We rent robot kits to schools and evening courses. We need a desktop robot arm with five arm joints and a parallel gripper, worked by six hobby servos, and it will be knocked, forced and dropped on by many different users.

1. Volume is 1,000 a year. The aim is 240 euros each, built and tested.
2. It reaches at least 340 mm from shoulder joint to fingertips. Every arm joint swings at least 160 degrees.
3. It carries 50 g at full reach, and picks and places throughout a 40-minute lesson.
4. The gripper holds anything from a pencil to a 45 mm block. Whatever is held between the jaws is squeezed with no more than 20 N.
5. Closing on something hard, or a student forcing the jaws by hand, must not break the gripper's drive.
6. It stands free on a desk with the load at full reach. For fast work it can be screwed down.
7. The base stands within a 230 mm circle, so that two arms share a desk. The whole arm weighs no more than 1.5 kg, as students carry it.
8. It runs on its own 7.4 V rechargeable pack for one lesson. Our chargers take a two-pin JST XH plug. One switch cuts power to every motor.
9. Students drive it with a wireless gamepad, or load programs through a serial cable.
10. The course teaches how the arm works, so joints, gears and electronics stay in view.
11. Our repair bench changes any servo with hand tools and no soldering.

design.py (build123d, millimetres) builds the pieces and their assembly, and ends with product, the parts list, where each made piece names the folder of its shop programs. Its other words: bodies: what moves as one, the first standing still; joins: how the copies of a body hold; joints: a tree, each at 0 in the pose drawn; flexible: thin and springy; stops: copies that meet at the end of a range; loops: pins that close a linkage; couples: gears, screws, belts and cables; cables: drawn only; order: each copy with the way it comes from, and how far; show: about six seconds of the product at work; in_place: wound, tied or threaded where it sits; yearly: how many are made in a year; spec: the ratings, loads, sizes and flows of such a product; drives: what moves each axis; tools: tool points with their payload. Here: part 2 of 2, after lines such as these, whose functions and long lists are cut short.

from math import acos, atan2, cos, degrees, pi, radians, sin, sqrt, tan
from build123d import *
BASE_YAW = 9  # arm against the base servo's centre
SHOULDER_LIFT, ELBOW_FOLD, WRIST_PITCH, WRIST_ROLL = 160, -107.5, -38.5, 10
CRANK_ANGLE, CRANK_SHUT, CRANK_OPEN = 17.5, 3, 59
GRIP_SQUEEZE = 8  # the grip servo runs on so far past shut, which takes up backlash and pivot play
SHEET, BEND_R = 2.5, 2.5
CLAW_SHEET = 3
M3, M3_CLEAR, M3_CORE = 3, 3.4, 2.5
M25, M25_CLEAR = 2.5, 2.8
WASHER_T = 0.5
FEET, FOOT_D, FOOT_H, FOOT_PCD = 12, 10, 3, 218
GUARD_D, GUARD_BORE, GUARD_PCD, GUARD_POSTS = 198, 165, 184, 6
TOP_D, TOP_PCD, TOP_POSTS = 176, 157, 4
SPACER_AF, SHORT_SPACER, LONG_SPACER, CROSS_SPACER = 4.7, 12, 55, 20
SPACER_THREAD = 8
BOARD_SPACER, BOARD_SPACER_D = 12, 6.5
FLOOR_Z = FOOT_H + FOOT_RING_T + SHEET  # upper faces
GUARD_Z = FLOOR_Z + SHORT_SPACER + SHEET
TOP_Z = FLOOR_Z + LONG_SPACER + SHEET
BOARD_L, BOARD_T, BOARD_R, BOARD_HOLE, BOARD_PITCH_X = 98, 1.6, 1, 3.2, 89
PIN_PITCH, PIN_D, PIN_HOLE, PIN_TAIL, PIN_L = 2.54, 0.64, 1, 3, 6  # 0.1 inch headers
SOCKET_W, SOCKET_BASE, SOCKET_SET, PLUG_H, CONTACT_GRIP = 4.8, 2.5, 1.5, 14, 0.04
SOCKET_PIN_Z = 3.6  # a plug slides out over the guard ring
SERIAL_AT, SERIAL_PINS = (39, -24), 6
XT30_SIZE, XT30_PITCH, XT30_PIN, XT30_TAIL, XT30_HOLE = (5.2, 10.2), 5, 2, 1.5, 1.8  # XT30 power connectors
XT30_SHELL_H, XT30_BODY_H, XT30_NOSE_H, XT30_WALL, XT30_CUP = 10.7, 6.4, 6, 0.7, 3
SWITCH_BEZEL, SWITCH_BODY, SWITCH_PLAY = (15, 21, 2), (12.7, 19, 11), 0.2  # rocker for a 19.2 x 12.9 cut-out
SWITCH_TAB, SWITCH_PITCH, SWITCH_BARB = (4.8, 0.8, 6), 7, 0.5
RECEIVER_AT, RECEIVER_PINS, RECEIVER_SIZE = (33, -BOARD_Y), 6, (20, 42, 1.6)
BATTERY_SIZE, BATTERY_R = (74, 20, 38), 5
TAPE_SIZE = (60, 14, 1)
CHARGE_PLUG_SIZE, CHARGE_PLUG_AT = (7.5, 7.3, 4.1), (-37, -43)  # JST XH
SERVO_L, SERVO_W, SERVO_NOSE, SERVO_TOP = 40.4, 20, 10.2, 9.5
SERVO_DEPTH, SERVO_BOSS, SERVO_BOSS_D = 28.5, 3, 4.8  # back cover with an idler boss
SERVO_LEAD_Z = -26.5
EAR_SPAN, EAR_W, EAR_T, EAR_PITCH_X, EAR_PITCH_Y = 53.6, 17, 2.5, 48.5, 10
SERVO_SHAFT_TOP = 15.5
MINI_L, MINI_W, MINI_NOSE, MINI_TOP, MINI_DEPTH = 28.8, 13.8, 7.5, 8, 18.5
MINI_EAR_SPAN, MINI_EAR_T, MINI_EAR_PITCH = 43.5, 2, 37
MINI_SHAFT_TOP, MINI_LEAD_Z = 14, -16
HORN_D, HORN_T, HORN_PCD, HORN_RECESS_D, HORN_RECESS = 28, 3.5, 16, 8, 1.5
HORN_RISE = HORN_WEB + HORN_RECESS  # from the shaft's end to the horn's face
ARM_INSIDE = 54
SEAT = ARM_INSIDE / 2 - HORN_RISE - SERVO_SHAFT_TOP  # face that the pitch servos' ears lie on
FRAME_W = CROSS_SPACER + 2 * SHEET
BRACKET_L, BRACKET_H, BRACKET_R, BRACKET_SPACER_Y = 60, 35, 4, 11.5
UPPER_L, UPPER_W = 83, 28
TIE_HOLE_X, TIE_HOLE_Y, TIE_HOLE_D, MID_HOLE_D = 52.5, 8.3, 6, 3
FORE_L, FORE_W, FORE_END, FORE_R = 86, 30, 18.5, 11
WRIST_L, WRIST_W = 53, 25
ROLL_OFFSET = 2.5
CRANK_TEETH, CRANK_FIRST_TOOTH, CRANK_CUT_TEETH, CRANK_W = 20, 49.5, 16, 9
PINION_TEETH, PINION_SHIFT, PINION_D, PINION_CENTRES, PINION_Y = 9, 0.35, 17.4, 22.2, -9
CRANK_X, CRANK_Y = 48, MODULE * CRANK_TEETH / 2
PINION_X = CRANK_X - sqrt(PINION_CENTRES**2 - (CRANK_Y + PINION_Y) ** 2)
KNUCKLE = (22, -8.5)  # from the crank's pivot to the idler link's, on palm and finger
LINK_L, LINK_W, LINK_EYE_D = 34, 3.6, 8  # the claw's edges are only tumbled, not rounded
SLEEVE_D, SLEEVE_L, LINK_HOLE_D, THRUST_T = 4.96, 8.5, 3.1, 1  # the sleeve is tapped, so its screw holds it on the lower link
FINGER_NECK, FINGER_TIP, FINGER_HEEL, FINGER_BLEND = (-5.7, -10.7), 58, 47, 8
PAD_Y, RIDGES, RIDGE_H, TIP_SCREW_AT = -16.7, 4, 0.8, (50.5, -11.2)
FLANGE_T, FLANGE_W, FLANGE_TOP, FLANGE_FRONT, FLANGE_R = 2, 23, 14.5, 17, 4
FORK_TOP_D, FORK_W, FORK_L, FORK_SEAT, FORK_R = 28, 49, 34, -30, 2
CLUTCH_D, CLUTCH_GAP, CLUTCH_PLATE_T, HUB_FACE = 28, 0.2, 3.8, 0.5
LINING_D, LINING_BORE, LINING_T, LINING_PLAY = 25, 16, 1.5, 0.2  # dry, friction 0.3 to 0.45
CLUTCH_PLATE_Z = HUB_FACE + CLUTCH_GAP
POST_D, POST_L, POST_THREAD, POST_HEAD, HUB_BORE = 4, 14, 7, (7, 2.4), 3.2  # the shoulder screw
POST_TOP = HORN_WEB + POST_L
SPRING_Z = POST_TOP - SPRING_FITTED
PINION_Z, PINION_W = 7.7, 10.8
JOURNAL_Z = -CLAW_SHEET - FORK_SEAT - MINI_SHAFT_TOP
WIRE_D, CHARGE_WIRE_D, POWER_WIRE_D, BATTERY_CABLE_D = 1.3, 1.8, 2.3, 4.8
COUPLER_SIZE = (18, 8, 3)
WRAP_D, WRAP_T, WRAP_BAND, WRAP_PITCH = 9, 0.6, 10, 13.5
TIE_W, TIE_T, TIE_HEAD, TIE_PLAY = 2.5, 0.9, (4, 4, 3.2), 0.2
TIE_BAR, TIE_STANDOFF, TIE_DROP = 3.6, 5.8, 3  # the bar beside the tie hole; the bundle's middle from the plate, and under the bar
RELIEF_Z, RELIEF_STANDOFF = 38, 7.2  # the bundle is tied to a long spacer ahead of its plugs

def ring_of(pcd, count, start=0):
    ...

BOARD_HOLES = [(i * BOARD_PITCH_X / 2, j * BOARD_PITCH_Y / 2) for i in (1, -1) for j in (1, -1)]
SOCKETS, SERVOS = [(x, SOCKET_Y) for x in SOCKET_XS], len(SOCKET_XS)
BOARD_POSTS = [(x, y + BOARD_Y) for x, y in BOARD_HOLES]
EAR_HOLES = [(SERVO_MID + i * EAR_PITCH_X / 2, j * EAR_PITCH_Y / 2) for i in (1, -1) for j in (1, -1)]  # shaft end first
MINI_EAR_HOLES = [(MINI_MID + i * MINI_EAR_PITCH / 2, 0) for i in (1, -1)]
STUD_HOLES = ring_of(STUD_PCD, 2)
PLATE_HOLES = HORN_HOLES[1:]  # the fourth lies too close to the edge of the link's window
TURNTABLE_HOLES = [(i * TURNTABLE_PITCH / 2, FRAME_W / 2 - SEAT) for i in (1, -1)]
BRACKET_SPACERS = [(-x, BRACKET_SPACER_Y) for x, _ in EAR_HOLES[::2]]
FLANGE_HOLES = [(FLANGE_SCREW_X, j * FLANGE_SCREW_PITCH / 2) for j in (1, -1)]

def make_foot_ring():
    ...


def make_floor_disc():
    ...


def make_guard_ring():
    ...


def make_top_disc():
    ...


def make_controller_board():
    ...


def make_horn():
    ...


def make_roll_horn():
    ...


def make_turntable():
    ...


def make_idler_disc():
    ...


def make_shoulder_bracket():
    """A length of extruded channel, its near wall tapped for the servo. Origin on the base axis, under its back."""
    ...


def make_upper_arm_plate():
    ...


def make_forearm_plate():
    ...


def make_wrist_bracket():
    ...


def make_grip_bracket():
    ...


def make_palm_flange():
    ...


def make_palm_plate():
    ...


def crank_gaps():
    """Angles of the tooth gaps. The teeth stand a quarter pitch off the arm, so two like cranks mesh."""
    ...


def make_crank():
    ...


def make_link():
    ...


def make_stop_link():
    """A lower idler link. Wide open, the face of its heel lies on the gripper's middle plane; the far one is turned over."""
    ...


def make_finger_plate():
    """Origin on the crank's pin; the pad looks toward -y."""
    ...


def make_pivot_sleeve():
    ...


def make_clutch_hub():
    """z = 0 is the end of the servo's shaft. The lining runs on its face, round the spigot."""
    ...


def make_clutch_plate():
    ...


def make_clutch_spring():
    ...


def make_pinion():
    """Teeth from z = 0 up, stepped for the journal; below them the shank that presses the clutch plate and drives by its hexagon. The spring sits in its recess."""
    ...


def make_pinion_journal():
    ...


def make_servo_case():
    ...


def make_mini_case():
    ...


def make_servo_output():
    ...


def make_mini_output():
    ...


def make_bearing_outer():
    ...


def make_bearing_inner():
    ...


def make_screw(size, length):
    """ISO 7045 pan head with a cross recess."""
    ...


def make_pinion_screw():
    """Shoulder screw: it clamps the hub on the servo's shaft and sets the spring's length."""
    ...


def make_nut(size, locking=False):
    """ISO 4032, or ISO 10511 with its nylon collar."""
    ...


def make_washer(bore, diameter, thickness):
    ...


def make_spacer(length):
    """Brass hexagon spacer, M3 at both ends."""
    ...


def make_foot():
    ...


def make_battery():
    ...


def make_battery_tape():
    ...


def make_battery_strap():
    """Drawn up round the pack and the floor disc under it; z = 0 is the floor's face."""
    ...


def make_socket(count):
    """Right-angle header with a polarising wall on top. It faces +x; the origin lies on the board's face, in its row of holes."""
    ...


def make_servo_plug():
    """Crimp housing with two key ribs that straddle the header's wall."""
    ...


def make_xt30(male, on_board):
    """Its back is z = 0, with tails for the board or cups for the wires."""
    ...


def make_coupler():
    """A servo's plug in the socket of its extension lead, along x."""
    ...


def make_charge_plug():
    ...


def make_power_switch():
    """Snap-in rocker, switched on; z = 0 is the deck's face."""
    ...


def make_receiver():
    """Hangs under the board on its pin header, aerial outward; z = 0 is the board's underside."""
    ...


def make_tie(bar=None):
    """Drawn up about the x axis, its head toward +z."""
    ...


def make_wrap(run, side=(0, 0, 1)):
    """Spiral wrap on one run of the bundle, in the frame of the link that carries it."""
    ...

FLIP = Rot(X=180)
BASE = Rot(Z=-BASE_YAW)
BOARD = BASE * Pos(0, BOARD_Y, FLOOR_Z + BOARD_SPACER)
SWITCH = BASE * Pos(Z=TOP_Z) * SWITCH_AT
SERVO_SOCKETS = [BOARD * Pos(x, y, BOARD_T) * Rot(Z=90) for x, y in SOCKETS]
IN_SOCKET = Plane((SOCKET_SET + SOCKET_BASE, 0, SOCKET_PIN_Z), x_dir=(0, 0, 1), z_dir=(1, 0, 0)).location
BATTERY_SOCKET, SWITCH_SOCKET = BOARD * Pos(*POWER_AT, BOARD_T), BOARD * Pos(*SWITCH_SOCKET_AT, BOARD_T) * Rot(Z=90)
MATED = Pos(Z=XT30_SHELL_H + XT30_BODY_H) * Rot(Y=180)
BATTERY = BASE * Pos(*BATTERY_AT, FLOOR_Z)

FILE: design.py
TURRET = Pos(Z=TOP_Z + SERVO_SHAFT_TOP + HORN_RISE)
SHOULDER = TURRET * Pos(Z=BRACKET_H / 2) * Rot(X=90)
UPPER = SHOULDER * Rot(Z=SHOULDER_LIFT)
FORE = UPPER * Pos(X=UPPER_L) * Rot(Z=ELBOW_FOLD)
WRIST = FORE * Pos(X=FORE_L) * Rot(Z=WRIST_PITCH)
HAND = WRIST * Pos(WRIST_L + MINI_SHAFT_TOP + HORN_RISE, 0, ROLL_OFFSET) * Rot(X=WRIST_ROLL - 90)

SERVO_SEATS = [BASE * Pos(Z=TOP_Z), SHOULDER * Pos(Z=SEAT) * Rot(Z=180), FORE * Pos(Z=SEAT) * Rot(Z=180), FORE * Pos(FORE_L, 0, SEAT)]
PITCH_AXES = [UPPER, UPPER * Pos(X=UPPER_L) * Rot(Z=180), WRIST]  # turned with the link that the horn drives
HORNS = [axis * Pos(Z=ARM_INSIDE / 2) for axis in PITCH_AXES]
IDLERS = [axis * FLIP * Pos(Z=ARM_INSIDE / 2) for axis in PITCH_AXES]
ROLL_HORN = HAND * Rot(Y=90)
MINI_SEATS = [WRIST * Plane((WRIST_L, 0, ROLL_OFFSET), x_dir=(0, 0, 1), z_dir=(1, 0, 0)).location, HAND * Pos(PINION_X, PINION_Y, FORK_SEAT) * Rot(Z=-90)]

# The pinion is turned so that a tooth stands in a gap of the near crank.
TO_PINION = degrees(atan2(CRANK_Y + PINION_Y, PINION_X - CRANK_X))
GAP_LEAD = min((gap - CRANK_ANGLE - TO_PINION for gap in crank_gaps()), key=abs)
CLUTCH = HAND * Pos(PINION_X, PINION_Y, FORK_SEAT + MINI_SHAFT_TOP) * Rot(Z=TO_PINION - 180 - GAP_LEAD * CRANK_TEETH / PINION_TEETH)

SIDES = (-1, 1)  # near, far
CRANKS = [HAND * Pos(CRANK_X, s * CRANK_Y) * Rot(Z=s * CRANK_ANGLE) for s in SIDES]
GUIDES = [HAND * Pos(CRANK_X + KNUCKLE[0], s * (CRANK_Y + KNUCKLE[1])) * Rot(Z=s * CRANK_ANGLE) for s in SIDES]
FINGERS = [crank * Pos(X=LINK_L) * Rot(Z=-s * CRANK_ANGLE) * Rot(X=90 - s * 90) for s, crank in zip(SIDES, CRANKS)]
PIVOTS = [link * Pos(X=x) for link in CRANKS + GUIDES for x in (0, LINK_L)]
TIP_SCREWS = [finger * Pos(*TIP_SCREW_AT) * Rot(X=90 - s * 90) for s, finger in zip(SIDES, FINGERS)]
LINK_FACE = SLEEVE_L / 2 + CLAW_SHEET


def spots(frame, places, z=0, turn=Location()):
    return [frame * Pos(x, y, z) * turn for x, y in places]


def point(frame, *at):
    return list((frame * Pos(*at)).position)


def way(frame, *direction):
    return list((frame * Pos(*direction)).position - frame.position)


GUARD_POSTS_AT, TOP_POSTS_AT = ring_of(GUARD_PCD, GUARD_POSTS), ring_of(TOP_PCD, TOP_POSTS)
FORE_POSTS = [place for seat in SERVO_SEATS[2:] for place in spots(seat, EAR_HOLES[:2])]
NUTTED_EARS = [place for seat in SERVO_SEATS[2:] for place in spots(seat, EAR_HOLES[2:])]
SHOULDER_POSTS = spots(SHOULDER, BRACKET_SPACERS, SEAT)

# ---------------------------------------------------------------- Ways of the leads; each point lies in the frame of its link

FRAMES = {"base": BASE, "turret": SHOULDER, "upper arm": UPPER, "forearm": FORE, "wrist": WRIST, "hand": HAND}
LEAD_Z, GROMMET = SEAT + SERVO_LEAD_Z, SERVO_NOSE + 1.2
BUNDLE_TIE_AT, ARM_TIE_AT = (90, -14, 38), (TIE_HOLE_X, TIE_BAR / 2 - UPPER_W / 2 - TIE_PLAY / 2 + TIE_DROP, ARM_INSIDE / 2 - TIE_STANDOFF)
RELIEF_Y = TOP_PCD / 2 - RELIEF_STANDOFF
LOOP = [("hand", 31, -24, -44), ("hand", 42, -32, -45), ("hand", 47, -38, -55), ("wrist", 110, -67, 33), ("wrist", 96, -69, 35), ("wrist", 79, -66, 36),
        ("wrist", 64, -57, 37), ("wrist", 55, -42, 37), ("wrist", 53, -24, 38), ("wrist", 47, -12, 38), ("wrist", 35, -9, 38)]
TIED = [("forearm", 97, -18, 38), ("forearm", *BUNDLE_TIE_AT)]
WRIST_RUN = [("forearm", 83, -9.5, 38), ("forearm", 63, 5, 36)]
FOREARM_RUN = [("forearm", 55, 11, 35), ("forearm", 46, 15, 34), ("forearm", 35, 16, 35), ("forearm", 20, 9, 37)]
ELBOW_TURN = [("upper arm", 77, -7, 38), ("upper arm", 69.5, 0, 37), ("upper arm", 64.5, 0, 28)]
UPPER_RUN = [("upper arm", 59, -6, ARM_TIE_AT[2]), ("upper arm", *ARM_TIE_AT), ("upper arm", 45, -11, ARM_TIE_AT[2]), ("upper arm", 27, -17, 22)]
SHOULDER_RUN = [("turret", -9, 24, 18), ("turret", 8, 23, 13), ("turret", 27, 23, 3)]
DROP = [("turret", 42, 18, -1), ("turret", 53, 1, 1), ("base", 58, 6, 92)]
BASE_RUN = [("base", 60, 4, 86), ("base", 62, 1, 65), ("base", 62, 4, 48)]
SLACK = [("base", 62, 7, 40), ("base", 60, 22, 21), ("base", 59, 42, 16), ("base", 52, 58, 15), ("base", 32, 68, 14), ("base", 8, RELIEF_Y, 15)]  # drawn up as the base turns
RELIEF = [("base", 0, RELIEF_Y, RELIEF_Z - 6), ("base", 0, RELIEF_Y, RELIEF_Z + 4)]
BUNDLE = LOOP + TIED + WRIST_RUN + FOREARM_RUN + ELBOW_TURN + UPPER_RUN + SHOULDER_RUN + DROP + BASE_RUN + SLACK + RELIEF + [("base", 0, RELIEF_Y, RELIEF_Z + 10)]

# For each servo: the way from its grommet, the bundle's point where it joins, and its layer in the bundle.
LEADS = [
    ([("base", GROMMET, 0, TOP_Z + SERVO_LEAD_Z), ("base", 18, 0, TOP_Z + SERVO_LEAD_Z), ("base", 28, 8, 44), ("base", 33, 40, 48)], None, 0),
    ([("turret", -GROMMET, 0, LEAD_Z), ("turret", -20, 0, LEAD_Z - 1), ("turret", -26, 4, -10), ("turret", -25, 17, 4), ("turret", -18, 23, 16)], BUNDLE.index(SHOULDER_RUN[0]), 2),
    ([("forearm", -GROMMET, 0, LEAD_Z), ("forearm", -19, 0, LEAD_Z - 1), ("forearm", -25, -4, -10), ("forearm", -22, -16, 2), ("upper arm", 58, 21, 0), ("upper arm", 51, 10, 5),
      ("upper arm", 59, 4, 12), ("upper arm", 62, -1, 18)], BUNDLE.index(UPPER_RUN[0]), -2),
    ([("forearm", FORE_L + GROMMET, 0, LEAD_Z), ("forearm", 105, -1, LEAD_Z - 1), ("forearm", 109, -3, -10), ("forearm", 109, -6, 8), ("wrist", 31, 2, 22), ("wrist", 37, -1, 33),
      ("wrist", 52, 0, 40), ("wrist", 59, -7, 43), ("wrist", 49, -12, 42)], len(LOOP) - 1, 1),
    ([("wrist", WRIST_L + MINI_LEAD_Z, 0, ROLL_OFFSET + MINI_NOSE + 0.2), ("wrist", WRIST_L + MINI_LEAD_Z, 0, 16), ("wrist", 32, -3, 28), ("wrist", 35, -4, 38), ("wrist", 48, -3, 44),
      ("wrist", 58, -8, 38), ("wrist", 48, -12, 36)], len(LOOP) - 1, -1),
    ([("hand", PINION_X, PINION_Y - MINI_NOSE - 0.2, FORK_SEAT + MINI_LEAD_Z), ("hand", PINION_X + 0.5, -20, FORK_SEAT + MINI_LEAD_Z)], 0, 0),
]
# The coupler of each extended lead: the lead, the bundle's points before and after it, and its place.
COUPLERS = [
    (5, LOOP[-2], TIED[1], "forearm", (108, -19, 43), (-0.8, 0.6, 0), (1, 1, 2)),
    (4, FOREARM_RUN[-2], ELBOW_TURN[1], "forearm", (19, -3, 39), (-1, -1, 0), (1, -1, 0)),
    (3, UPPER_RUN[-1], SHOULDER_RUN[2], "turret", (3, 18, 21), (1, 0, -0.25), (0, -0.6, 0.8)),
    (2, SHOULDER_RUN[-1], DROP[1], "turret", (47, 15, 7), (0.6, -0.8, 0), (0, 0, 1)),
]
COUPLER_FRAMES = [FRAMES[body] * Plane(at, x_dir=along, z_dir=Vector(along).cross(Vector(face).cross(Vector(along)))).location for *_, body, at, along, face in COUPLERS]
on_base = lambda frame, *at: ("base", *point(BASE.inverse() * frame, *at))
on_battery = lambda x, y, z: on_base(BATTERY, x - BATTERY_SIZE[0] / 2, y, z)
into_xt30 = lambda socket: [on_base(socket * MATED, 0, 0, z) for z in (-5, 0, XT30_CUP)]
POWER_LEAD = [on_battery(0, -4, 9), on_battery(-7, -4, 9), ("base", -48, -58, 13), ("base", -63, -46, 15), ("base", -63, -28, 34),
              on_base(BATTERY_SOCKET * MATED, 8, 0, -12), *into_xt30(BATTERY_SOCKET)]
SWITCH_LEAD = [*(on_base(SWITCH, 0, 0, -SWITCH_BODY[2] - SWITCH_TAB[2] - z) for z in (0, 4)), ("base", -48, 40, 37), ("base", -45, 27, 43),
               on_base(SWITCH_SOCKET * MATED, -8, 0, -12), *into_xt30(SWITCH_SOCKET)]
CHARGE_Z = FLOOR_Z + CHARGE_PLUG_SIZE[2] / 2
CHARGE_LEAD = [on_battery(0, 3, 20), on_battery(-7, 3, 20), ("base", -46, -44, 29), ("base", -56, -43, 20),
               ("base", CHARGE_PLUG_AT[0] - 11, CHARGE_PLUG_AT[1], CHARGE_Z + 1), ("base", CHARGE_PLUG_AT[0] - CHARGE_PLUG_SIZE[0] / 2, CHARGE_PLUG_AT[1], CHARGE_Z)]


def placed(route):
    return [(body, Vector(point(FRAMES[body], *at))) for body, *at in route]


def headings(points):
    """The direction of a smooth line at each of its points."""
    steps = [(b - a).normalized() for a, b in zip(points, points[1:])]
    return [steps[0], *((a + b).normalized() for a, b in zip(steps, steps[1:])), steps[-1]]


if __name__ == "__main__":
    servo_case, servo_shaft, mini_case, mini_shaft = make_servo_case(), make_servo_output(), make_mini_case(), make_mini_output()
    horn, idler, outer_ring, inner_ring = make_horn(), make_idler_disc(), make_bearing_outer(), make_bearing_inner()
    upper_plate, fore_plate = make_upper_arm_plate(), make_forearm_plate()
    flange, palm, finger, sleeve = make_palm_flange(), make_palm_plate(), make_finger_plate(), make_pivot_sleeve()
    crank, link, stop_link = make_crank(), make_link(), make_stop_link()
    m3 = {length: make_screw(M3, length) for length in (6, 8, 10, 12, 16, 20)}
    m25 = {length: make_screw(M25, length) for length in (5, 6, 8)}
    nut, small_nut, locknut = make_nut(M3), make_nut(M25), make_nut(M3, locking=True)
    washer, thrust_washer = make_washer(3.2, 7, WASHER_T), make_washer(5.3, 10, THRUST_T)
    short_spacer, long_spacer, cross_spacer = make_spacer(SHORT_SPACER), make_spacer(LONG_SPACER), make_spacer(CROSS_SPACER)
    board_spacer, foot = make_washer(BOARD_HOLE, BOARD_SPACER_D, BOARD_SPACER), make_foot()
    socket, plug, coupler = make_socket(3), make_servo_plug(), make_coupler()
    assembly = Compound(children=[
        BASE * Pos(Z=FLOOR_Z - SHEET) * make_floor_disc(),  # Floor disc-1
        BASE * Pos(Z=FOOT_H) * make_foot_ring(),  # Foot ring-1
        BASE * Pos(Z=GUARD_Z - SHEET) * make_guard_ring(),  # Guard ring-1
        BASE * Pos(Z=TOP_Z - SHEET) * make_top_disc(),  # Top disc-1
        *[p * foot for p in spots(BASE, ring_of(FOOT_PCD, FEET, 180 / FEET), FOOT_H)],  # Foot
        *[p * short_spacer for p in spots(BASE, GUARD_POSTS_AT, FLOOR_Z)],  # Short spacer
        *[p * long_spacer for p in spots(BASE, TOP_POSTS_AT, FLOOR_Z)],  # Long spacer
        *[p * board_spacer for p in spots(BASE, BOARD_POSTS, FLOOR_Z)],  # Board spacer
        *[p * m3[10] for p in spots(BASE, GUARD_POSTS_AT, FOOT_H, FLIP)],  # Foot ring screw
        *[p * m3[6] for p in spots(BASE, TOP_POSTS_AT, FLOOR_Z - SHEET, FLIP)],  # Floor screw
        *[p * m3[6] for p in spots(BASE, GUARD_POSTS_AT, GUARD_Z)],  # Guard screw
        *[p * m3[6] for p in spots(BASE, TOP_POSTS_AT, TOP_Z)],  # Top screw
        *[p * m3[20] for p in spots(BOARD, BOARD_HOLES, BOARD_T)],  # Board screw
        *[p * nut for p in spots(BASE, BOARD_POSTS, FLOOR_Z - SHEET, FLIP)],  # Board nut
        BOARD * make_controller_board(),  # Controller board-1
        *[p * socket for p in SERVO_SOCKETS],  # Servo socket
        *[p * IN_SOCKET * plug for p in SERVO_SOCKETS],  # Servo plug
        BOARD * Pos(*SERIAL_AT, BOARD_T) * make_socket(SERIAL_PINS),  # Serial socket-1
        BATTERY_SOCKET * make_xt30(male=True, on_board=True),  # Battery socket-1
        BATTERY_SOCKET * MATED * make_xt30(male=False, on_board=False),  # Battery plug-1
        SWITCH_SOCKET * make_xt30(male=False, on_board=True),  # Switch socket-1
        SWITCH_SOCKET * MATED * make_xt30(male=True, on_board=False),  # Switch plug-1
        SWITCH * make_power_switch(),  # Power switch-1
        BOARD * Pos(*RECEIVER_AT) * make_receiver(),  # Receiver-1
        BATTERY * make_battery_tape(),  # Battery tape-1
        BATTERY * Pos(Z=TAPE_SIZE[2]) * make_battery(),  # Battery-1
        BATTERY * make_battery_strap(),  # Battery strap-1
        BASE * Pos(*CHARGE_PLUG_AT, FLOOR_Z) * make_charge_plug(),  # Charge plug-1
        *[seat * servo_case for seat in SERVO_SEATS[:1] + SERVO_SEATS[2:]],  # Servo case
        *[face * Pos(Z=-HORN_RISE - SERVO_SHAFT_TOP) * servo_shaft for face in [TURRET, *HORNS[1:]]],  # Servo output
        SERVO_SEATS[1] * servo_case,  # Shoulder servo case-1
        HORNS[0] * Pos(Z=-HORN_RISE - SERVO_SHAFT_TOP) * servo_shaft,  # Shoulder servo output-1
        *[p * washer for p in spots(SERVO_SEATS[0], EAR_HOLES, EAR_T)],  # Ear washer
        *[p * m3[10] for p in spots(SERVO_SEATS[0], EAR_HOLES, EAR_T + WASHER_T)],  # Base servo screw
        *[p * Pos(Z=EAR_T) * m3[8] for p in spots(SERVO_SEATS[1], EAR_HOLES) + NUTTED_EARS],  # Ear screw
        *[p * Pos(Z=-SHEET) * FLIP * Rot(Z=90) * nut for p in spots(SERVO_SEATS[0], EAR_HOLES) + NUTTED_EARS],  # Ear nut
        TURRET * make_turntable(),  # Turntable-1
        TURRET * make_shoulder_bracket(),  # Shoulder bracket-1
        *[p * m3[6] for p in spots(TURRET, TURNTABLE_HOLES, SHEET)],  # Bracket screw
        *[p * Pos(Z=-SHEET - CROSS_SPACER) * cross_spacer for p in SHOULDER_POSTS + FORE_POSTS],  # Cross spacer
        *[p * m3[6] for p in SHOULDER_POSTS],  # Wall screw
        *[p * Pos(Z=EAR_T) * m3[10] for p in FORE_POSTS],  # Forearm screw
        *[p * Pos(Z=-FRAME_W) * FLIP * m3[6] for p in SHOULDER_POSTS + FORE_POSTS],  # Spacer screw
        *[face * horn for face in HORNS],  # Horn
        ROLL_HORN * make_roll_horn(),  # Roll horn-1
        *[face * Pos(Z=-HORN_RECESS) * m3[6] for face in [TURRET, *HORNS, ROLL_HORN]],  # Horn screw
        *[face * idler for face in IDLERS],  # Idler disc
        *[face * outer_ring for face in IDLERS],  # Bearing outer ring
        *[face * inner_ring for face in IDLERS],  # Bearing inner ring
        *[face * m3[10] for face in IDLERS],  # Idler screw
        *[face * upper_plate for face in (HORNS[0], IDLERS[0])],  # Upper arm plate
        *[p * m25[6] for face in HORNS + IDLERS for p in spots(face, PLATE_HOLES, SHEET)],  # Plate screw
        *[FORE * Pos(Z=z) * fore_plate for z in (SEAT - SHEET, SEAT - FRAME_W)],  # Forearm plate
        WRIST * make_wrist_bracket(),  # Wrist bracket-1
        *[seat * mini_case for seat in MINI_SEATS],  # Medium servo case
        ROLL_HORN * Pos(Z=-HORN_RISE - MINI_SHAFT_TOP) * mini_shaft,  # Medium servo output-1
        CLUTCH * Pos(Z=-MINI_SHAFT_TOP) * mini_shaft,  # Medium servo output-2
        *[p * m25[5] for p in spots(MINI_SEATS[0], MINI_EAR_HOLES, MINI_EAR_T)],  # Roll servo screw
        *[p * m25[8] for p in spots(MINI_SEATS[1], MINI_EAR_HOLES, -SHEET, FLIP)],  # Grip servo screw
        *[p * small_nut for p in spots(MINI_SEATS[1], MINI_EAR_HOLES, MINI_EAR_T, Rot(Z=90))],  # Grip servo nut
        *[p * m3[12] for p in spots(ROLL_HORN, STUD_HOLES, -HORN_T, FLIP)],  # Stud screw
        *[p * nut for p in spots(ROLL_HORN, STUD_HOLES, SHEET + FLANGE_T, Rot(Z=90))],  # Stud nut
        HAND * make_grip_bracket(),  # Grip bracket-1
        *[HAND * turn * flange for turn in (Location(), FLIP)],  # Palm flange
        *[HAND * Pos(Z=z) * palm for z in (-CLAW_SHEET, 0)],  # Palm plate
        *[p * m3[16] for p in spots(HAND, FLANGE_HOLES, -CLAW_SHEET - FLANGE_T, FLIP)],  # Flange screw
        *[p * locknut for p in spots(HAND, FLANGE_HOLES, CLAW_SHEET + FLANGE_T)],  # Flange nut
        *[p * Pos(Z=-LINK_FACE) * crank for p in CRANKS],  # Crank
        *[p * Pos(Z=SLEEVE_L / 2) * link for p in CRANKS + GUIDES],  # Link
        GUIDES[0] * Pos(Z=-LINK_FACE) * stop_link,  # Stop link-1
        GUIDES[1] * Pos(Z=-SLEEVE_L / 2) * FLIP * stop_link,  # Stop link-2
        *[p * Pos(Z=z) * finger for p in FINGERS for z in (-CLAW_SHEET, 0)],  # Finger plate
        *[p * Pos(Z=-CLAW_SHEET) * FLIP * m25[8] for p in TIP_SCREWS],  # Tip screw
        *[p * Pos(Z=CLAW_SHEET) * small_nut for p in TIP_SCREWS],  # Tip nut
        *[p * Pos(Z=SLEEVE_L / 2) * sleeve for p in PIVOTS],  # Pivot sleeve
        *[p * Pos(Z=z) * thrust_washer for z in (-SLEEVE_L / 2, SLEEVE_L / 2 - THRUST_T) for p in PIVOTS],  # Thrust washer
        *[p * Pos(Z=-LINK_FACE) * FLIP * m3[20] for p in PIVOTS],  # Pivot screw
        *[p * Pos(Z=LINK_FACE) * locknut for p in PIVOTS],  # Pivot nut
        CLUTCH * make_clutch_hub(),  # Clutch hub-1
        CLUTCH * Pos(Z=HUB_FACE) * make_washer(LINING_BORE, LINING_D, LINING_T),  # Clutch lining-1
        CLUTCH * Pos(Z=CLUTCH_PLATE_Z) * make_clutch_plate(),  # Clutch plate-1
        CLUTCH * Pos(Z=SPRING_Z) * make_clutch_spring(),  # Clutch spring-1
        CLUTCH * Pos(Z=PINION_Z) * make_pinion(),  # Pinion-1
        CLUTCH * Pos(Z=JOURNAL_Z) * make_pinion_journal(),  # Pinion journal-1
        CLUTCH * Pos(Z=POST_TOP) * make_pinion_screw(),  # Pinion screw-1
        *[p * coupler for p in COUPLER_FRAMES],  # Coupler
        FORE * make_wrap(WRIST_RUN),  # Wrist wrap-1
        FORE * make_wrap(FOREARM_RUN),  # Forearm wrap-1
        UPPER * make_wrap(UPPER_RUN),  # Upper arm wrap-1
        SHOULDER * make_wrap(SHOULDER_RUN),  # Shoulder wrap-1
        BASE * make_wrap(BASE_RUN, side=(1, 0, 0)),  # Base wrap-1
        UPPER * Pos(*ARM_TIE_AT) * make_tie((-TIE_DROP, TIE_BAR, TIE_STANDOFF + SHEET)),  # Arm tie-1
        BASE * Plane((0, RELIEF_Y, RELIEF_Z), x_dir=(0, 0, 1), z_dir=(0, 1, 0)).location * make_tie((0, SPACER_AF / cos(radians(30)) + TIE_PLAY, RELIEF_STANDOFF + SPACER_AF / 2)),  # Relief tie-1
        FORE * Pos(*BUNDLE_TIE_AT) * Rot(Z=-30) * Rot(X=90) * make_tie(),  # Bundle tie-1
    ])


# ---------------------------------------------------------------- Product


def copies(name, *numbers):
    """Names of the copies with these numbers; a range gives all in it."""
    return [f"{name}-{k}" for n in numbers for k in (n if isinstance(n, range) else [n])]


def upto(first, last):
    return range(first, last + 1)


def put(names, frame, direction, travel=30):
    return {"put": [names] if isinstance(names, str) else names, "from": way(frame, *direction), "travel": travel}


def made(folder, material, finish):
    return {"folder": folder, "material": material, "finish": finish}


def tapped(*spans):
    return [{"male": False, "d": M3, "pitch": 0.5, "from": [0, 0, a], "to": [0, 0, b]} for a, b in spans]


def spacer(length):
    spans = [(0, length)] if length <= 2 * SPACER_THREAD else [(0, SPACER_THREAD), (length, length - SPACER_THREAD)]
    return {"bought": f"brass hexagon spacer M3 x {length}, female both ends", "material": "brass", "finish": "brass", "threads": tapped(*spans)}


def hinge(name, on, moves, frame, limits=None, axis=(0, 0, 1)):
    joint = {"name": name, "type": "hinge", "on": on, "moves": moves, "at": point(frame, 0, 0, 0), "axis": way(frame, *axis)}
    return {**joint, "range": limits} if limits else joint


SHEET_ALLOY, BAR_ALLOY = "aluminium 5052-H32", "aluminium 6061-T6"
MATT, BRIGHT, HARD_COAT = "#c6c7d0 anodised aluminium", "#9a9aa2 aluminium", "#c4bfb0 anodised aluminium"
WRAP, WRAPS = "#e6e1ea plastic", ("Wrist wrap", "Forearm wrap", "Upper arm wrap", "Shoulder wrap", "Base wrap")
STANDARD_SERVO = "standard metal-gear hobby servo 40 x 20, 6 V, 13 kgf cm, 25T, with idler boss"
SHOULDER_SERVO = "strong metal-gear hobby servo 40 x 20, 6 V, 25 kgf cm, 25T, with idler boss"
MEDIUM_SERVO = "medium metal-gear hobby servo 29 x 14, 6 V, 3.2 kgf cm, 25T"
BEARING = "flanged ball bearing F693ZZ 3 x 8 x 4"
SCREWS = {
    "M3x6": ["Floor screw", "Guard screw", "Top screw", "Bracket screw", "Wall screw", "Spacer screw", "Horn screw"],
    "M3x8": ["Ear screw"],
    "M3x10": ["Foot ring screw", "Base servo screw", "Forearm screw", "Idler screw"],
    "M3x12": ["Stud screw"],
    "M3x16": ["Flange screw"],
    "M3x20": ["Board screw", "Pivot screw"],
    "M2.5x5": ["Roll servo screw"],
    "M2.5x6": ["Plate screw"],
    "M2.5x8": ["Grip servo screw", "Tip screw"],
}
BOARD_SOCKETS = [*copies("Servo socket", upto(1, SERVOS)), "Serial socket-1", "Battery socket-1", "Switch socket-1"]
GEARING = CRANK_TEETH / PINION_TEETH
CRANK_RANGE = [CRANK_SHUT - CRANK_ANGLE, CRANK_OPEN - CRANK_ANGLE]
GRIP_RANGE = [CRANK_RANGE[0] * GEARING - GRIP_SQUEEZE, CRANK_RANGE[1] * GEARING]
ABOVE, BELOW, AHEAD, BEHIND = (0, 0, 1), (0, 0, -1), (1, 0, 0), (-1, 0, 0)


def linkage(k, *names):
    """One of the four swinging pairs of the gripper, with both its pivots."""
    ends = upto(2 * k - 1, 2 * k)
    washers = copies("Thrust washer", ends, upto(2 * k + 7, 2 * k + 8))
    return [*names, f"Link-{k}", *washers, *(name for piece in ("Pivot sleeve", "Pivot screw", "Pivot nut") for name in copies(piece, ends))]


def fasten(parts, screws, frame, direction, travel=30):
    """Pair by pair: one arm holds the spacer, sleeve or nut in place, and the other drives its screw from the far side."""
    back = [-c for c in direction]
    return [step for part, screw in zip(parts, screws) for step in (put(part, frame, direction, travel), put(screw, frame, back))]


def studded(k, link):
    """A crank or stop link with both its sleeves screwed on, and their lower washers."""
    sleeves, screws, washers = (copies(piece, 2 * k - 1, 2 * k) for piece in ("Pivot sleeve", "Pivot screw", "Thrust washer"))
    return {"group": f"studded {k}", "steps": [{"put": [link]}, *fasten(sleeves, screws, HAND, ABOVE), put(washers, HAND, ABOVE)]}


def servo(k, name="Servo"):
    return [f"{name} case-{k}", f"{name} output-{k}"]


def fit_horn(k):
    return [put(f"Horn-{k}", PITCH_AXES[k - 1], ABOVE), put(f"Horn screw-{k + 1}", PITCH_AXES[k - 1], ABOVE)]


def fit_idler(k, direction=BELOW):
    axis, rings = PITCH_AXES[k - 1], [f"Bearing outer ring-{k}", f"Bearing inner ring-{k}"]
    return [
        {"group": f"idler {k}", "steps": [{"put": [f"Idler disc-{k}"]}, put(rings, axis, BELOW)]},
        put(f"@idler {k}", axis, direction, 40),
        put(f"Idler screw-{k}", axis, BELOW),
    ]


CORES = ("#6b3320 plastic", "#e0281c plastic", "#f8a030 plastic")  # ground, supply, signal


def across(points, side):
    """A direction square to a line at each of its points, carried along without twist."""
    sides = []
    for heading in headings(points):
        side = (side - heading * side.dot(heading)).normalized()
        sides.append(side)
    return sides


def cable(route, d, finish):
    ways = headings([at for _, at in route])
    return {"d": d, "finish": finish, "through": [[body, list(at), list(heading)] for (body, at), heading in zip(route, ways)]}


def servo_lead(k):
    """The three cores of one flat lead from its servo to its plug; an extended lead is parted in its coupler."""
    start, joins, layer = LEADS[k]
    route, bundle, lengths = placed(start), placed(BUNDLE), [slice(None)]
    sides = across([at for _, at in route], Vector(way((SERVO_SEATS + MINI_SEATS)[k], 0, 1, 0)))
    facing = lambda side, other: side * (1 if side.dot(other) > 0 else -1)
    if joins is not None:
        line = [at for _, at in bundle]
        flat = across(line, Vector(way(HAND, *AHEAD)))
        stacked = [(body, at + side.cross(heading) * layer * WIRE_D) for (body, at), side, heading in zip(bundle, flat, headings(line))]
        for (lead, before, after, body, *_), frame in zip(COUPLERS, COUPLER_FRAMES):
            if lead == k:
                passed = slice(BUNDLE.index(before) + 1, BUNDLE.index(after))
                stacked[passed] = [(body, Vector(point(frame, end * COUPLER_SIZE[0] / 2, 0, 0))) for end in (-1, -0.5, 0.5, 1)]
                flat[passed] = 4 * [facing(Vector(way(frame, 0, 1, 0)), flat[passed.start])]
                middle = len(route) + passed.start - joins + 2
                lengths = [slice(middle), slice(middle, None)]
        route += stacked[joins:]
        sides = [side * (1 if sides[-1].dot(flat[joins]) > 0 else -1) for side in sides] + flat[joins:]
    socket, (x, _), tail = SERVO_SOCKETS[k], SOCKETS[k], SOCKET_SET + SOCKET_BASE + PLUG_H
    end = placed([("base", 0.7 * x, RELIEF_Y, RELIEF_Z + 12), on_base(socket, tail + 10, 0, 12),
                  *(on_base(socket, along, 0, SOCKET_PIN_Z) for along in (tail + 4, tail, tail - PLUG_H + PIN_L))])
    pins = Vector(way(socket, 0, 1, 0))
    sides += across([at for _, at in route[-1:] + end], sides[-1])[1:2] + [pins] + 3 * [pins * PIN_PITCH / WIRE_D]
    cores = {finish: [(body, at + side * (core - 1) * WIRE_D) for (body, at), side in zip(route + end, sides)] for core, finish in enumerate(CORES)}
    return [cable(points[length], WIRE_D, finish) for finish, points in cores.items() for length in lengths]


def twin_lead(route, d, first, last):
    """The red and the black wire of a lead, side by side; first and last run from the black one to the red one at its two ends."""
    points, first, last = placed(route), Vector(first), Vector(last)
    sides = across([at for _, at in points], first)
    spreads = 2 * [first] + [side * d for side in sides[2:-3]] + 3 * [last]
    return [cable([(body, at + spread * pole / 2) for (body, at), spread in zip(points, spreads)], d, finish) for pole, finish in ((1, "#c81e1a plastic"), (-1, "black plastic"))]


product = {
    "name": "Six-servo desktop robot arm",
    "yearly": 1000,
    "pieces": {
        "Floor disc": made("floor_disc", SHEET_ALLOY, BRIGHT),
        "Foot ring": made("foot_ring", SHEET_ALLOY, MATT),
        "Guard ring": made("guard_ring", SHEET_ALLOY, BRIGHT),
        "Top disc": made("top_disc", SHEET_ALLOY, MATT),
        "Controller board": made("controller_board", "FR4", "#a3201a plastic"),
        "Turntable": made("turntable", BAR_ALLOY, MATT),
        "Horn": made("horn", BAR_ALLOY, MATT),
        "Roll horn": made("roll_horn", BAR_ALLOY, MATT),
        "Idler disc": made("idler_disc", BAR_ALLOY, MATT),
        "Shoulder bracket": made("shoulder_bracket", "aluminium 6063-T6", MATT),
        "Upper arm plate": made("upper_arm_plate", SHEET_ALLOY, MATT),
        "Forearm plate": made("forearm_plate", SHEET_ALLOY, MATT),
        "Wrist bracket": made("wrist_bracket", SHEET_ALLOY, MATT),
        "Grip bracket": made("grip_bracket", SHEET_ALLOY, MATT),
        "Palm flange": made("palm_flange", SHEET_ALLOY, MATT),
        "Palm plate": made("palm_plate", SHEET_ALLOY, MATT),
        "Crank": made("crank", SHEET_ALLOY, MATT),
        "Link": made("link", SHEET_ALLOY, MATT),
        "Stop link": made("stop_link", SHEET_ALLOY, MATT),
        "Finger plate": made("finger_plate", SHEET_ALLOY, MATT),
        "Pivot sleeve": made("pivot_sleeve", "brass C360", "brass"),
        "Clutch hub": made("clutch_hub", BAR_ALLOY, HARD_COAT),
        "Clutch plate": made("clutch_plate", BAR_ALLOY, HARD_COAT),
        "Clutch spring": made("clutch_spring", "spring steel", "blackened steel"),
        "Pinion": made("pinion", "steel C45", "#a39b92 steel"),
        "Pinion journal": made("pinion_journal", "brass C360", "brass"),
        "Servo case": {"bought": STANDARD_SERVO, "material": "ABS", "finish": "black plastic", "grams": 46.5, "threads": tapped((-SERVO_DEPTH - SERVO_BOSS, 6 - SERVO_DEPTH))},
        "Servo output": {"bought": STANDARD_SERVO, "material": "brass", "finish": "brass", "grams": 1.5, "threads": tapped((SERVO_SHAFT_TOP, SERVO_SHAFT_TOP - 7))},
        "Shoulder servo case": {"bought": SHOULDER_SERVO, "material": "ABS", "finish": "black plastic", "grams": 58.5, "threads": tapped((-SERVO_DEPTH - SERVO_BOSS, 6 - SERVO_DEPTH))},
        "Shoulder servo output": {"bought": SHOULDER_SERVO, "material": "brass", "finish": "brass", "grams": 1.5, "threads": tapped((SERVO_SHAFT_TOP, SERVO_SHAFT_TOP - 7))},
        "Medium servo case": {"bought": MEDIUM_SERVO, "material": "ABS", "finish": "black plastic", "grams": 18.5, "threads": []},
        "Medium servo output": {"bought": MEDIUM_SERVO, "material": "brass", "finish": "brass", "grams": 1.5, "threads": tapped((MINI_SHAFT_TOP, MINI_SHAFT_TOP - 7))},
        "Bearing outer ring": {"bought": BEARING, "material": "steel", "finish": "steel", "grams": 0.7},
        "Bearing inner ring": {"bought": BEARING, "material": "steel", "finish": "steel", "grams": 0.3},
        "Short spacer": spacer(SHORT_SPACER),
        "Long spacer": spacer(LONG_SPACER),
        "Cross spacer": spacer(CROSS_SPACER),
        "Board spacer": {"bought": f"plain nylon spacer {BOARD_HOLE} x {BOARD_SPACER_D} x {BOARD_SPACER}", "material": "nylon", "finish": "white plastic"},
        "Battery": {"bought": "lithium battery pack 2S 7.4 V 3000 mAh 15 A, two 18650 cells, with 15 A protection board and thermistor", "material": "PVC", "finish": "#2a4fd8 plastic", "grams": 106},
        "Battery strap": {"bought": "hook-and-loop strap 16 x 160", "material": "nylon", "finish": "black plastic", "grams": 2, "flexible": True},
        "Battery tape": {"bought": "double-sided foam tape 60 x 14 x 1", "material": "foam", "finish": "black rubber", "grams": 0.4},
        "Battery socket": {"bought": "XT30 male connector for circuit boards, 15 A", "material": "PA6", "finish": "black plastic", "grams": 1},
        "Battery plug": {"bought": "XT30 female plug, 15 A", "material": "PA6", "finish": "black plastic", "grams": 1},
        "Switch socket": {"bought": "XT30 female connector for circuit boards, 15 A", "material": "PA6", "finish": "black plastic", "grams": 1},
        "Switch plug": {"bought": "XT30 male plug, 15 A", "material": "PA6", "finish": "black plastic", "grams": 1},
        "Charge plug": {"bought": "JST XH plug, 2 pins, 3 A", "material": "PA6", "finish": "white plastic", "grams": 0.4},
        "Servo socket": {"bought": "polarised right-angle pin header 2.54, 3 pins, 3 A", "material": "PA6", "finish": "black plastic", "grams": 0.4},
        "Serial socket": {"bought": "polarised right-angle pin header 2.54, 6 pins, 3 A", "material": "PA6", "finish": "black plastic", "grams": 0.8},
        "Coupler": {"bought": "servo extension plug and socket, mated, 3 pins, 3 A", "material": "PA6", "finish": "black plastic", "grams": 1},

        "Servo plug": {"bought": "polarised servo plug 2.54, 3 pins, 3 A", "material": "PA6", "finish": "black plastic", "grams": 0.6},
        "Power switch": {"bought": "snap-in rocker switch 21 x 15, 16 A at 12 V DC", "material": "PA6", "finish": "#c0281e plastic", "grams": 4},
        "Receiver": {"bought": "2.4 GHz gamepad receiver module, 3.3 V", "material": "FR4", "finish": "white plastic", "grams": 4},
        **{name: {"bought": "cable tie 2.5 x 100", "material": "PA6", "finish": "white plastic"} for name in ("Arm tie", "Bundle tie", "Relief tie")},
        **{name: {"bought": "spiral wrap 9 mm, cut to length", "material": "LDPE", "finish": WRAP, "flexible": True} for name in WRAPS},
        "Foot": {"bought": f"FOOT {FOOT_D}x{FOOT_H}"},
        "Clutch lining": {"bought": f"resin-bonded friction washer {LINING_BORE} x {LINING_D} x {LINING_T}", "material": "phenolic laminate", "finish": "#5a4632 plastic"},
        "Pinion screw": {"bought": f"pan head shoulder screw {POST_D} x {POST_L}, M3 x {POST_THREAD}", "material": "steel", "finish": "zinc steel",
                         "threads": [{"male": True, "d": M3, "pitch": 0.5, "from": [0, 0, -POST_L], "to": [0, 0, -POST_L - POST_THREAD]}]},
        "Thrust washer": {"bought": "NYLON M5", "finish": "#d4d4da plastic"},
        "Ear washer": {"bought": "ISO7089 M3"},
        **{name: {"bought": "ISO4032 M3"} for name in ("Board nut", "Ear nut", "Stud nut")},
        **{name: {"bought": "ISO4032 M2.5"} for name in ("Grip servo nut", "Tip nut")},
        **{name: {"bought": "ISO10511 M3"} for name in ("Flange nut", "Pivot nut")},
        **{name: {"bought": f"ISO7045 {size}"} for size, names in SCREWS.items() for name in names},
    },
    # The wraps, the couplers and the bundle tie sit on the leads, and are listed with the link beside them
    # The clutch is listed engaged, in one body with the pinion; overloaded, the hub turns on under the lining
    "bodies": {
        "base": ["Floor disc-1"],
        "turret": ["Shoulder wrap-1", *copies("Coupler", 3, 4), "Servo output-1", "Turntable-1", "Horn screw-1", "Shoulder bracket-1", "Shoulder servo case-1", "Bearing inner ring-1", "Idler screw-1",
                   *copies("Bracket screw", 1, 2), *copies("Ear screw", upto(1, 4)),
                   *copies("Cross spacer", 1, 2), *copies("Wall screw", 1, 2), *copies("Spacer screw", 1, 2)],
        "upper arm": ["Arm tie-1", "Upper arm wrap-1", *copies("Upper arm plate", 1, 2), "Shoulder servo output-1", "Servo output-2", *copies("Horn", 1, 2), *copies("Horn screw", 2, 3),
                      *copies("Idler disc", 1, 2), *copies("Bearing outer ring", 1, 2), *copies("Plate screw", upto(1, 6), upto(10, 15))],
        "forearm": ["Bundle tie-1", "Wrist wrap-1", "Forearm wrap-1", *copies("Coupler", 1, 2), *copies("Forearm plate", 1, 2), *copies("Servo case", 2, 3),
                    *copies("Ear screw", upto(5, 8)), *copies("Ear nut", upto(5, 8)), *copies("Cross spacer", upto(3, 6)), *copies("Forearm screw", upto(1, 4)), *copies("Spacer screw", upto(3, 6)),
                    *copies("Bearing inner ring", 2, 3), *copies("Idler screw", 2, 3)],
        "wrist": ["Wrist bracket-1", "Servo output-3", "Horn-3", "Horn screw-4", "Idler disc-3", "Bearing outer ring-3", "Medium servo case-1",
                  *copies("Plate screw", upto(7, 9), upto(16, 18)), *copies("Roll servo screw", 1, 2)],
        "hand": ["Medium servo output-1", "Roll horn-1", "Horn screw-5", "Grip bracket-1", "Medium servo case-2", *copies("Grip servo screw", 1, 2), *copies("Grip servo nut", 1, 2),
                 *(name for piece in ("Stud screw", "Stud nut", "Palm flange", "Palm plate", "Flange screw", "Flange nut") for name in copies(piece, 1, 2))],
        "pinion": ["Medium servo output-2", "Clutch hub-1", "Clutch lining-1", "Clutch plate-1", "Clutch spring-1", "Pinion-1", "Pinion journal-1", "Pinion screw-1"],
        "near crank": linkage(1, "Crank-1"),
        "far crank": linkage(2, "Crank-2"),
        "near guide": linkage(3, "Stop link-1"),
        "far guide": linkage(4, "Stop link-2"),
        "near finger": [*copies("Finger plate", 1, 2), "Tip screw-1", "Tip nut-1"],
        "far finger": [*copies("Finger plate", 3, 4), "Tip screw-2", "Tip nut-2"],
    },
    # Screws in horns, idler discs and servo shafts, the studs and the plain nuts take removable thread-locker, listed as no join
    "joins": [
        *([foot, "Foot ring-1", "glue"] for foot in copies("Foot", upto(1, FEET))),
        ["Battery tape-1", "Floor disc-1", "glue"],
        ["Battery-1", "Battery tape-1", "glue"],
        ["Battery strap-1", "Floor disc-1", "tie"],
        ["Charge plug-1", "Floor disc-1", "rests"],
        *([part, "Controller board-1", "solder"] for part in [*BOARD_SOCKETS, "Receiver-1"]),
        *([f"Servo plug-{k}", f"Servo socket-{k}", "press"] for k in upto(1, SERVOS)),  # their contacts' springs hold them, and they pull off by hand
        *([f"{name} plug-1", f"{name} socket-1", "press"] for name in ("Battery", "Switch")),
        ["Power switch-1", "Top disc-1", "snap"],
        ["Clutch lining-1", "Clutch plate-1", "glue"],
        ["Pinion journal-1", "Pinion-1", "press"],
        ["Arm tie-1", "Upper arm plate-1", "tie"],
        ["Relief tie-1", "Long spacer-2", "tie"],
    ],
    "joints": [
        hinge("base yaw", "base", "turret", TURRET, [-90 - BASE_YAW, 90 - BASE_YAW]),
        hinge("shoulder", "turret", "upper arm", UPPER, [-SHOULDER_LIFT, 180 - SHOULDER_LIFT]),
        hinge("elbow", "upper arm", "forearm", FORE, [-120 - ELBOW_FOLD, 60 - ELBOW_FOLD]),
        hinge("wrist pitch", "forearm", "wrist", WRIST, [-90 - WRIST_PITCH, 90 - WRIST_PITCH]),
        hinge("wrist roll", "wrist", "hand", HAND, [-90 - WRIST_ROLL, 90 - WRIST_ROLL], AHEAD),
        hinge("grip", "hand", "pinion", CLUTCH, GRIP_RANGE),
        hinge("near crank", "hand", "near crank", CRANKS[0]),
        hinge("far crank", "hand", "far crank", CRANKS[1]),
        hinge("near guide", "hand", "near guide", GUIDES[0]),
        hinge("far guide", "hand", "far guide", GUIDES[1]),
        hinge("near finger", "near crank", "near finger", PIVOTS[1]),
        hinge("far finger", "far crank", "far finger", PIVOTS[3]),
    ],
    "stops": [{"joint": "grip", "at": GRIP_RANGE[1], "between": ["Stop link-1", "Stop link-2"]}],
    "loops": [
        {"between": ["near finger", "near guide"], "at": point(PIVOTS[5], 0, 0, 0), "axis": way(HAND, *ABOVE)},
        {"between": ["far finger", "far guide"], "at": point(PIVOTS[7], 0, 0, 0), "axis": way(HAND, *ABOVE)},
    ],
    "couples": [
        {"follows": "near crank", "drive": "grip", "ratio": -1 / GEARING, "between": ["Crank-1", "Pinion-1"]},
        {"follows": "far crank", "drive": "near crank", "ratio": -1, "between": ["Crank-2", "Crank-1"]},
    ],
    # Peak is the stall torque on 6 V, rated half of it. Level with its payload the shoulder holds 0.96 N m, within its servo's rating of 1.23.
    # The controller ramps the shoulder to 170 degrees a second there, unless the base is screwed down.
    # The grip's peak is its servo's; the clutch passes 0.2 N m of it, 6.5 N at each finger. The servo has 180 degrees of travel for the jaws' 125:
    # at switch-on it runs from end to end and opens them against the stop, which finds their zero again after a slip.
    "drives": [
        *({"joint": joint, "by": servo(k), "rated": 0.64, "peak": 1.27, "speed": 270} for k, joint in enumerate(("base yaw", "elbow", "wrist pitch"), 1)),
        {"joint": "shoulder", "by": servo(1, "Shoulder servo"), "rated": 1.23, "peak": 2.45, "speed": 270},
        *({"joint": joint, "by": servo(k, "Medium servo"), "rated": 0.16, "peak": 0.31, "speed": 300} for k, joint in enumerate(("wrist roll", "grip"), 1)),
    ],
    "tools": [{"on": "Finger plate-1", "at": point(FINGERS[0], (FINGER_HEEL + FINGER_TIP) / 2, PAD_Y, 0), "payload_kg": 0.05}],
    # Rails: battery, 7.4 V and 15 A, by its lead to J1, then fuse F1 (15 A), and by J9 the rocker on the deck, which is the stop and cuts all drives.
    # With all six servos stalled it gives 13 A. Two servo rails, each 6 V and 8 A from a step-down converter, take 6.4 and 7.5 A at most:
    # U2 feeds shoulder J3, wrist roll J6 and grip J7; U3 feeds base J2, elbow J4 and wrist pitch J5.
    # Logic rail: 3.3 V, 50 mA, from U4, for the microcontroller U1 and the receiver J8. J10 takes a USB serial cable, to load programs and trims.
    # Each servo holds its own driver and potentiometer and has one three-core lead (ground, 6 V, pulse; 2.5 A at stall, the shoulder's 4.8 A for a second at most, the medium ones 0.8 A).
    # A shunt in each servo's ground tells U1 of a stall or a long overload: it backs that axis off, and if the current stays, shuts both converters down.
    # There are no brakes, fans or outside sensors. The leads of the four outer servos are extended, so these servos unplug on the arm.
    "cables": [
        *(core for k in range(SERVOS) for core in servo_lead(k)),
        *(cable(placed(run), WRAP_D, WRAP) for run in (LOOP, TIED, ELBOW_TURN + UPPER_RUN[:1], DROP, SLACK + RELIEF)),
        *twin_lead(POWER_LEAD, POWER_WIRE_D, way(BATTERY, 0, POWER_WIRE_D, 0), way(BATTERY_SOCKET, 0, XT30_PITCH, 0)),
        cable(placed(POWER_LEAD[:-4]), BATTERY_CABLE_D, "black plastic"),  # the lead's sleeve, which carries no current
        *twin_lead(SWITCH_LEAD, POWER_WIRE_D, way(SWITCH, 0, SWITCH_PITCH, 0), way(SWITCH_SOCKET, 0, XT30_PITCH, 0)),
        *twin_lead(CHARGE_LEAD, CHARGE_WIRE_D, way(BATTERY, 0, CHARGE_WIRE_D, 0), way(BASE, 0, PIN_PITCH, 0)),
    ],
    # Each servo is set to its middle before its horn goes on; the controller trims the rest of a spline tooth.
    "order": [
        {"put": ["Floor disc-1"]},
        put("Foot ring-1", BASE, BELOW),
        *fasten(copies("Short spacer", upto(1, GUARD_POSTS)), copies("Foot ring screw", upto(1, GUARD_POSTS)), BASE, ABOVE),
        *fasten(copies("Long spacer", upto(1, TOP_POSTS)), copies("Floor screw", upto(1, TOP_POSTS)), BASE, ABOVE),
        put(copies("Foot", upto(1, FEET)), BASE, BELOW),
        put(copies("Board spacer", upto(1, 4)), BASE, ABOVE),
        {"group": "controller", "steps": [
            {"put": ["Controller board-1"]},
            put(BOARD_SOCKETS, BASE, ABOVE),
            put("Receiver-1", BASE, BELOW),
        ]},
        put("@controller", BASE, ABOVE, 70),
        put(copies("Board screw", upto(1, 4)), BASE, ABOVE, 70),
        put(copies("Board nut", upto(1, 4)), BASE, BELOW),
        put("Guard ring-1", BASE, ABOVE, 70),
        put(copies("Guard screw", upto(1, GUARD_POSTS)), BASE, ABOVE, 70),
        put("Battery tape-1", BASE, ABOVE, 70),
        put(["Battery-1", "Charge plug-1", "Battery plug-1"], BASE, ABOVE, 70),
        {"put": ["Battery strap-1"], "in_place": "tied"},
        {"group": "deck", "steps": [
            {"put": ["Top disc-1"]},
            put(servo(1), BASE, ABOVE, 40),
            put(copies("Ear washer", upto(1, 4)), BASE, ABOVE),
            put(copies("Base servo screw", upto(1, 4)), BASE, ABOVE),
            put(copies("Ear nut", upto(1, 4)), BASE, BELOW, 40),
            put("Power switch-1", BASE, ABOVE),
        ]},
        put("Switch plug-1", BASE, ABOVE),  # while the deck is held aside, its rocker off
        put("@deck", BASE, ABOVE, 50),
        put(copies("Top screw", upto(1, TOP_POSTS)), BASE, ABOVE),
        put("Turntable-1", TURRET, ABOVE),
        put("Horn screw-1", TURRET, ABOVE),
        put("Shoulder bracket-1", TURRET, ABOVE),
        put(copies("Bracket screw", 1, 2), TURRET, ABOVE, 45),
        put(servo(1, "Shoulder servo"), SHOULDER, ABOVE, 50),
        put(copies("Ear screw", upto(1, 4)), SHOULDER, ABOVE),
        *(step for k in (1, 2) for step in (put(f"Cross spacer-{k}", TURRET, ABOVE), put(f"Wall screw-{k}", SHOULDER, ABOVE))),
        put(copies("Spacer screw", 1, 2), SHOULDER, BELOW),
        *fit_horn(1),
        *fit_idler(1),
        put("Upper arm plate-1", UPPER, ABOVE),
        put(copies("Plate screw", upto(1, 3)), UPPER, ABOVE),
        {"group": "forearm", "steps": [
            {"put": ["Forearm plate-1"]},
            put(servo(2), FORE, ABOVE, 40),
            put(servo(3), FORE, ABOVE, 40),
            put(copies("Ear screw", upto(5, 8)) + copies("Forearm screw", upto(1, 4)), FORE, ABOVE),
            put(copies("Ear nut", upto(5, 8)) + copies("Cross spacer", upto(3, 6)), FORE, BELOW, 40),
            put("Forearm plate-2", FORE, BELOW),
            put(copies("Spacer screw", upto(3, 6)), FORE, BELOW),
            *fit_horn(2),
            *fit_idler(2),
        ]},
        put("@forearm", FORE, BELOW, 70),
        put(copies("Plate screw", upto(4, 6)), UPPER, ABOVE),
        put("Upper arm plate-2", UPPER, BELOW),
        put(copies("Plate screw", upto(10, 15)), UPPER, BELOW),
        {"group": "wrist", "steps": [
            {"put": ["Wrist bracket-1"]},
            put(servo(1, "Medium servo"), WRIST, AHEAD),
            put(copies("Roll servo screw", 1, 2), WRIST, AHEAD),
            {"group": "roll horn", "steps": [{"put": ["Roll horn-1"]}, put(copies("Stud screw", 1, 2), HAND, BEHIND)]},
            put("@roll horn", HAND, AHEAD),
            put("Horn screw-5", HAND, AHEAD),
        ]},
        put("Horn-3", WRIST, ABOVE),
        put("@wrist", WRIST, AHEAD, 50),
        put([*copies("Plate screw", upto(7, 9)), "Horn screw-4"], WRIST, ABOVE),
        *fit_idler(3, BEHIND),
        put(copies("Plate screw", upto(16, 18)), WRIST, BELOW),
        # The claw is stacked from above, on its four lower links, which stand in a nest by their screw heads; the sleeves line up its plates.
        {"group": "claw", "steps": [
            *(studded(k, link) for k, link in enumerate(("Crank-1", "Crank-2", "Stop link-1", "Stop link-2"), 1)),
            {"put": ["@studded 1"]},
            *(put(f"@studded {k}", HAND, ABOVE) for k in (2, 3, 4)),
            put(["Palm plate-1", *copies("Finger plate", 2, 3)], HAND, ABOVE),
            put(["Palm plate-2", *copies("Finger plate", 1, 4)], HAND, ABOVE),
            put(copies("Thrust washer", upto(9, 16)), HAND, ABOVE),
            put(copies("Link", upto(1, 4)), HAND, ABOVE),
            put(copies("Pivot nut", upto(1, 8)), HAND, ABOVE),
            *fasten(copies("Tip nut", 1, 2), copies("Tip screw", 1, 2), HAND, ABOVE),
        ]},
        put("Grip bracket-1", HAND, AHEAD),
        put("Palm flange-2", HAND, AHEAD),
        put("Stud nut-1", HAND, AHEAD),
        put("@claw", HAND, AHEAD),
        {"put": ["Palm flange-1"], "path": [way(HAND, 7, 0, 0), way(HAND, 0, 0, 30)]},
        put("Stud nut-2", HAND, AHEAD),
        *fasten(copies("Flange nut", 1, 2), copies("Flange screw", 1, 2), HAND, ABOVE),
        {"group": "grip drive", "steps": [
            {"put": servo(2, "Medium servo")},
            put("Clutch hub-1", HAND, ABOVE),
            {"group": "lined plate", "steps": [{"put": ["Clutch plate-1"]}, put("Clutch lining-1", HAND, BELOW)]},
            put("@lined plate", HAND, ABOVE),
        ]},
        put("@grip drive", HAND, AHEAD, 130),
        {"group": "pinion", "steps": [{"put": ["Pinion-1"]}, put("Pinion journal-1", HAND, ABOVE)]},
        *(put(name, HAND, ABOVE) for name in ("@pinion", "Clutch spring-1", "Pinion screw-1")),
        # The pinion's journal has drawn the servo into line; only now is the servo screwed tight.
        *(step for k, side in enumerate(SIDES, 1) for step in (put(f"Grip servo nut-{k}", HAND, (0, side, 0)), put(f"Grip servo screw-{k}", HAND, BELOW))),
        put(copies("Coupler", 1, 2, 4), SHOULDER, ABOVE),
        put("Coupler-3", SHOULDER, AHEAD),
        put(copies("Servo plug", upto(1, SERVOS)), BASE, (0, 1, 0), 50),
        {"put": [f"{name}-1" for name in WRAPS], "in_place": "wound"},
        {"put": ["Arm tie-1", "Bundle tie-1", "Relief tie-1"], "in_place": "tied"},
    ],
    "show": [
        {"move": {"base yaw": -55, "shoulder": -75, "elbow": 55, "wrist pitch": -25, "wrist roll": -WRIST_ROLL, "grip": 85}, "seconds": 1.3},
        {"move": {"shoulder": -88, "elbow": 47, "wrist pitch": -31}, "seconds": 0.6},
        {"move": {"grip": -20}, "seconds": 0.5},
        {"move": {"base yaw": 0, "shoulder": -60, "elbow": 85, "wrist pitch": 45, "wrist roll": 70}, "seconds": 1},
        {"move": {"base yaw": 50, "shoulder": -75, "elbow": 55, "wrist pitch": -25, "wrist roll": -WRIST_ROLL}, "seconds": 1},
        {"move": {"shoulder": -88, "elbow": 47, "wrist pitch": -31}, "seconds": 0.6},
        {"move": {"grip": 85}, "seconds": 0.5},
        {"move": {"base yaw": 0, "shoulder": 0, "elbow": 0, "wrist pitch": 0, "wrist roll": 0, "grip": 0}, "seconds": 1.2},
    ],
    "spec": {"grams": 1385, "volts": 7.4, "work": [{"drive": "grip", "by": "motor", "out": "near crank", "travel": 55, "newtons": 300, "rated": 310}]},
}
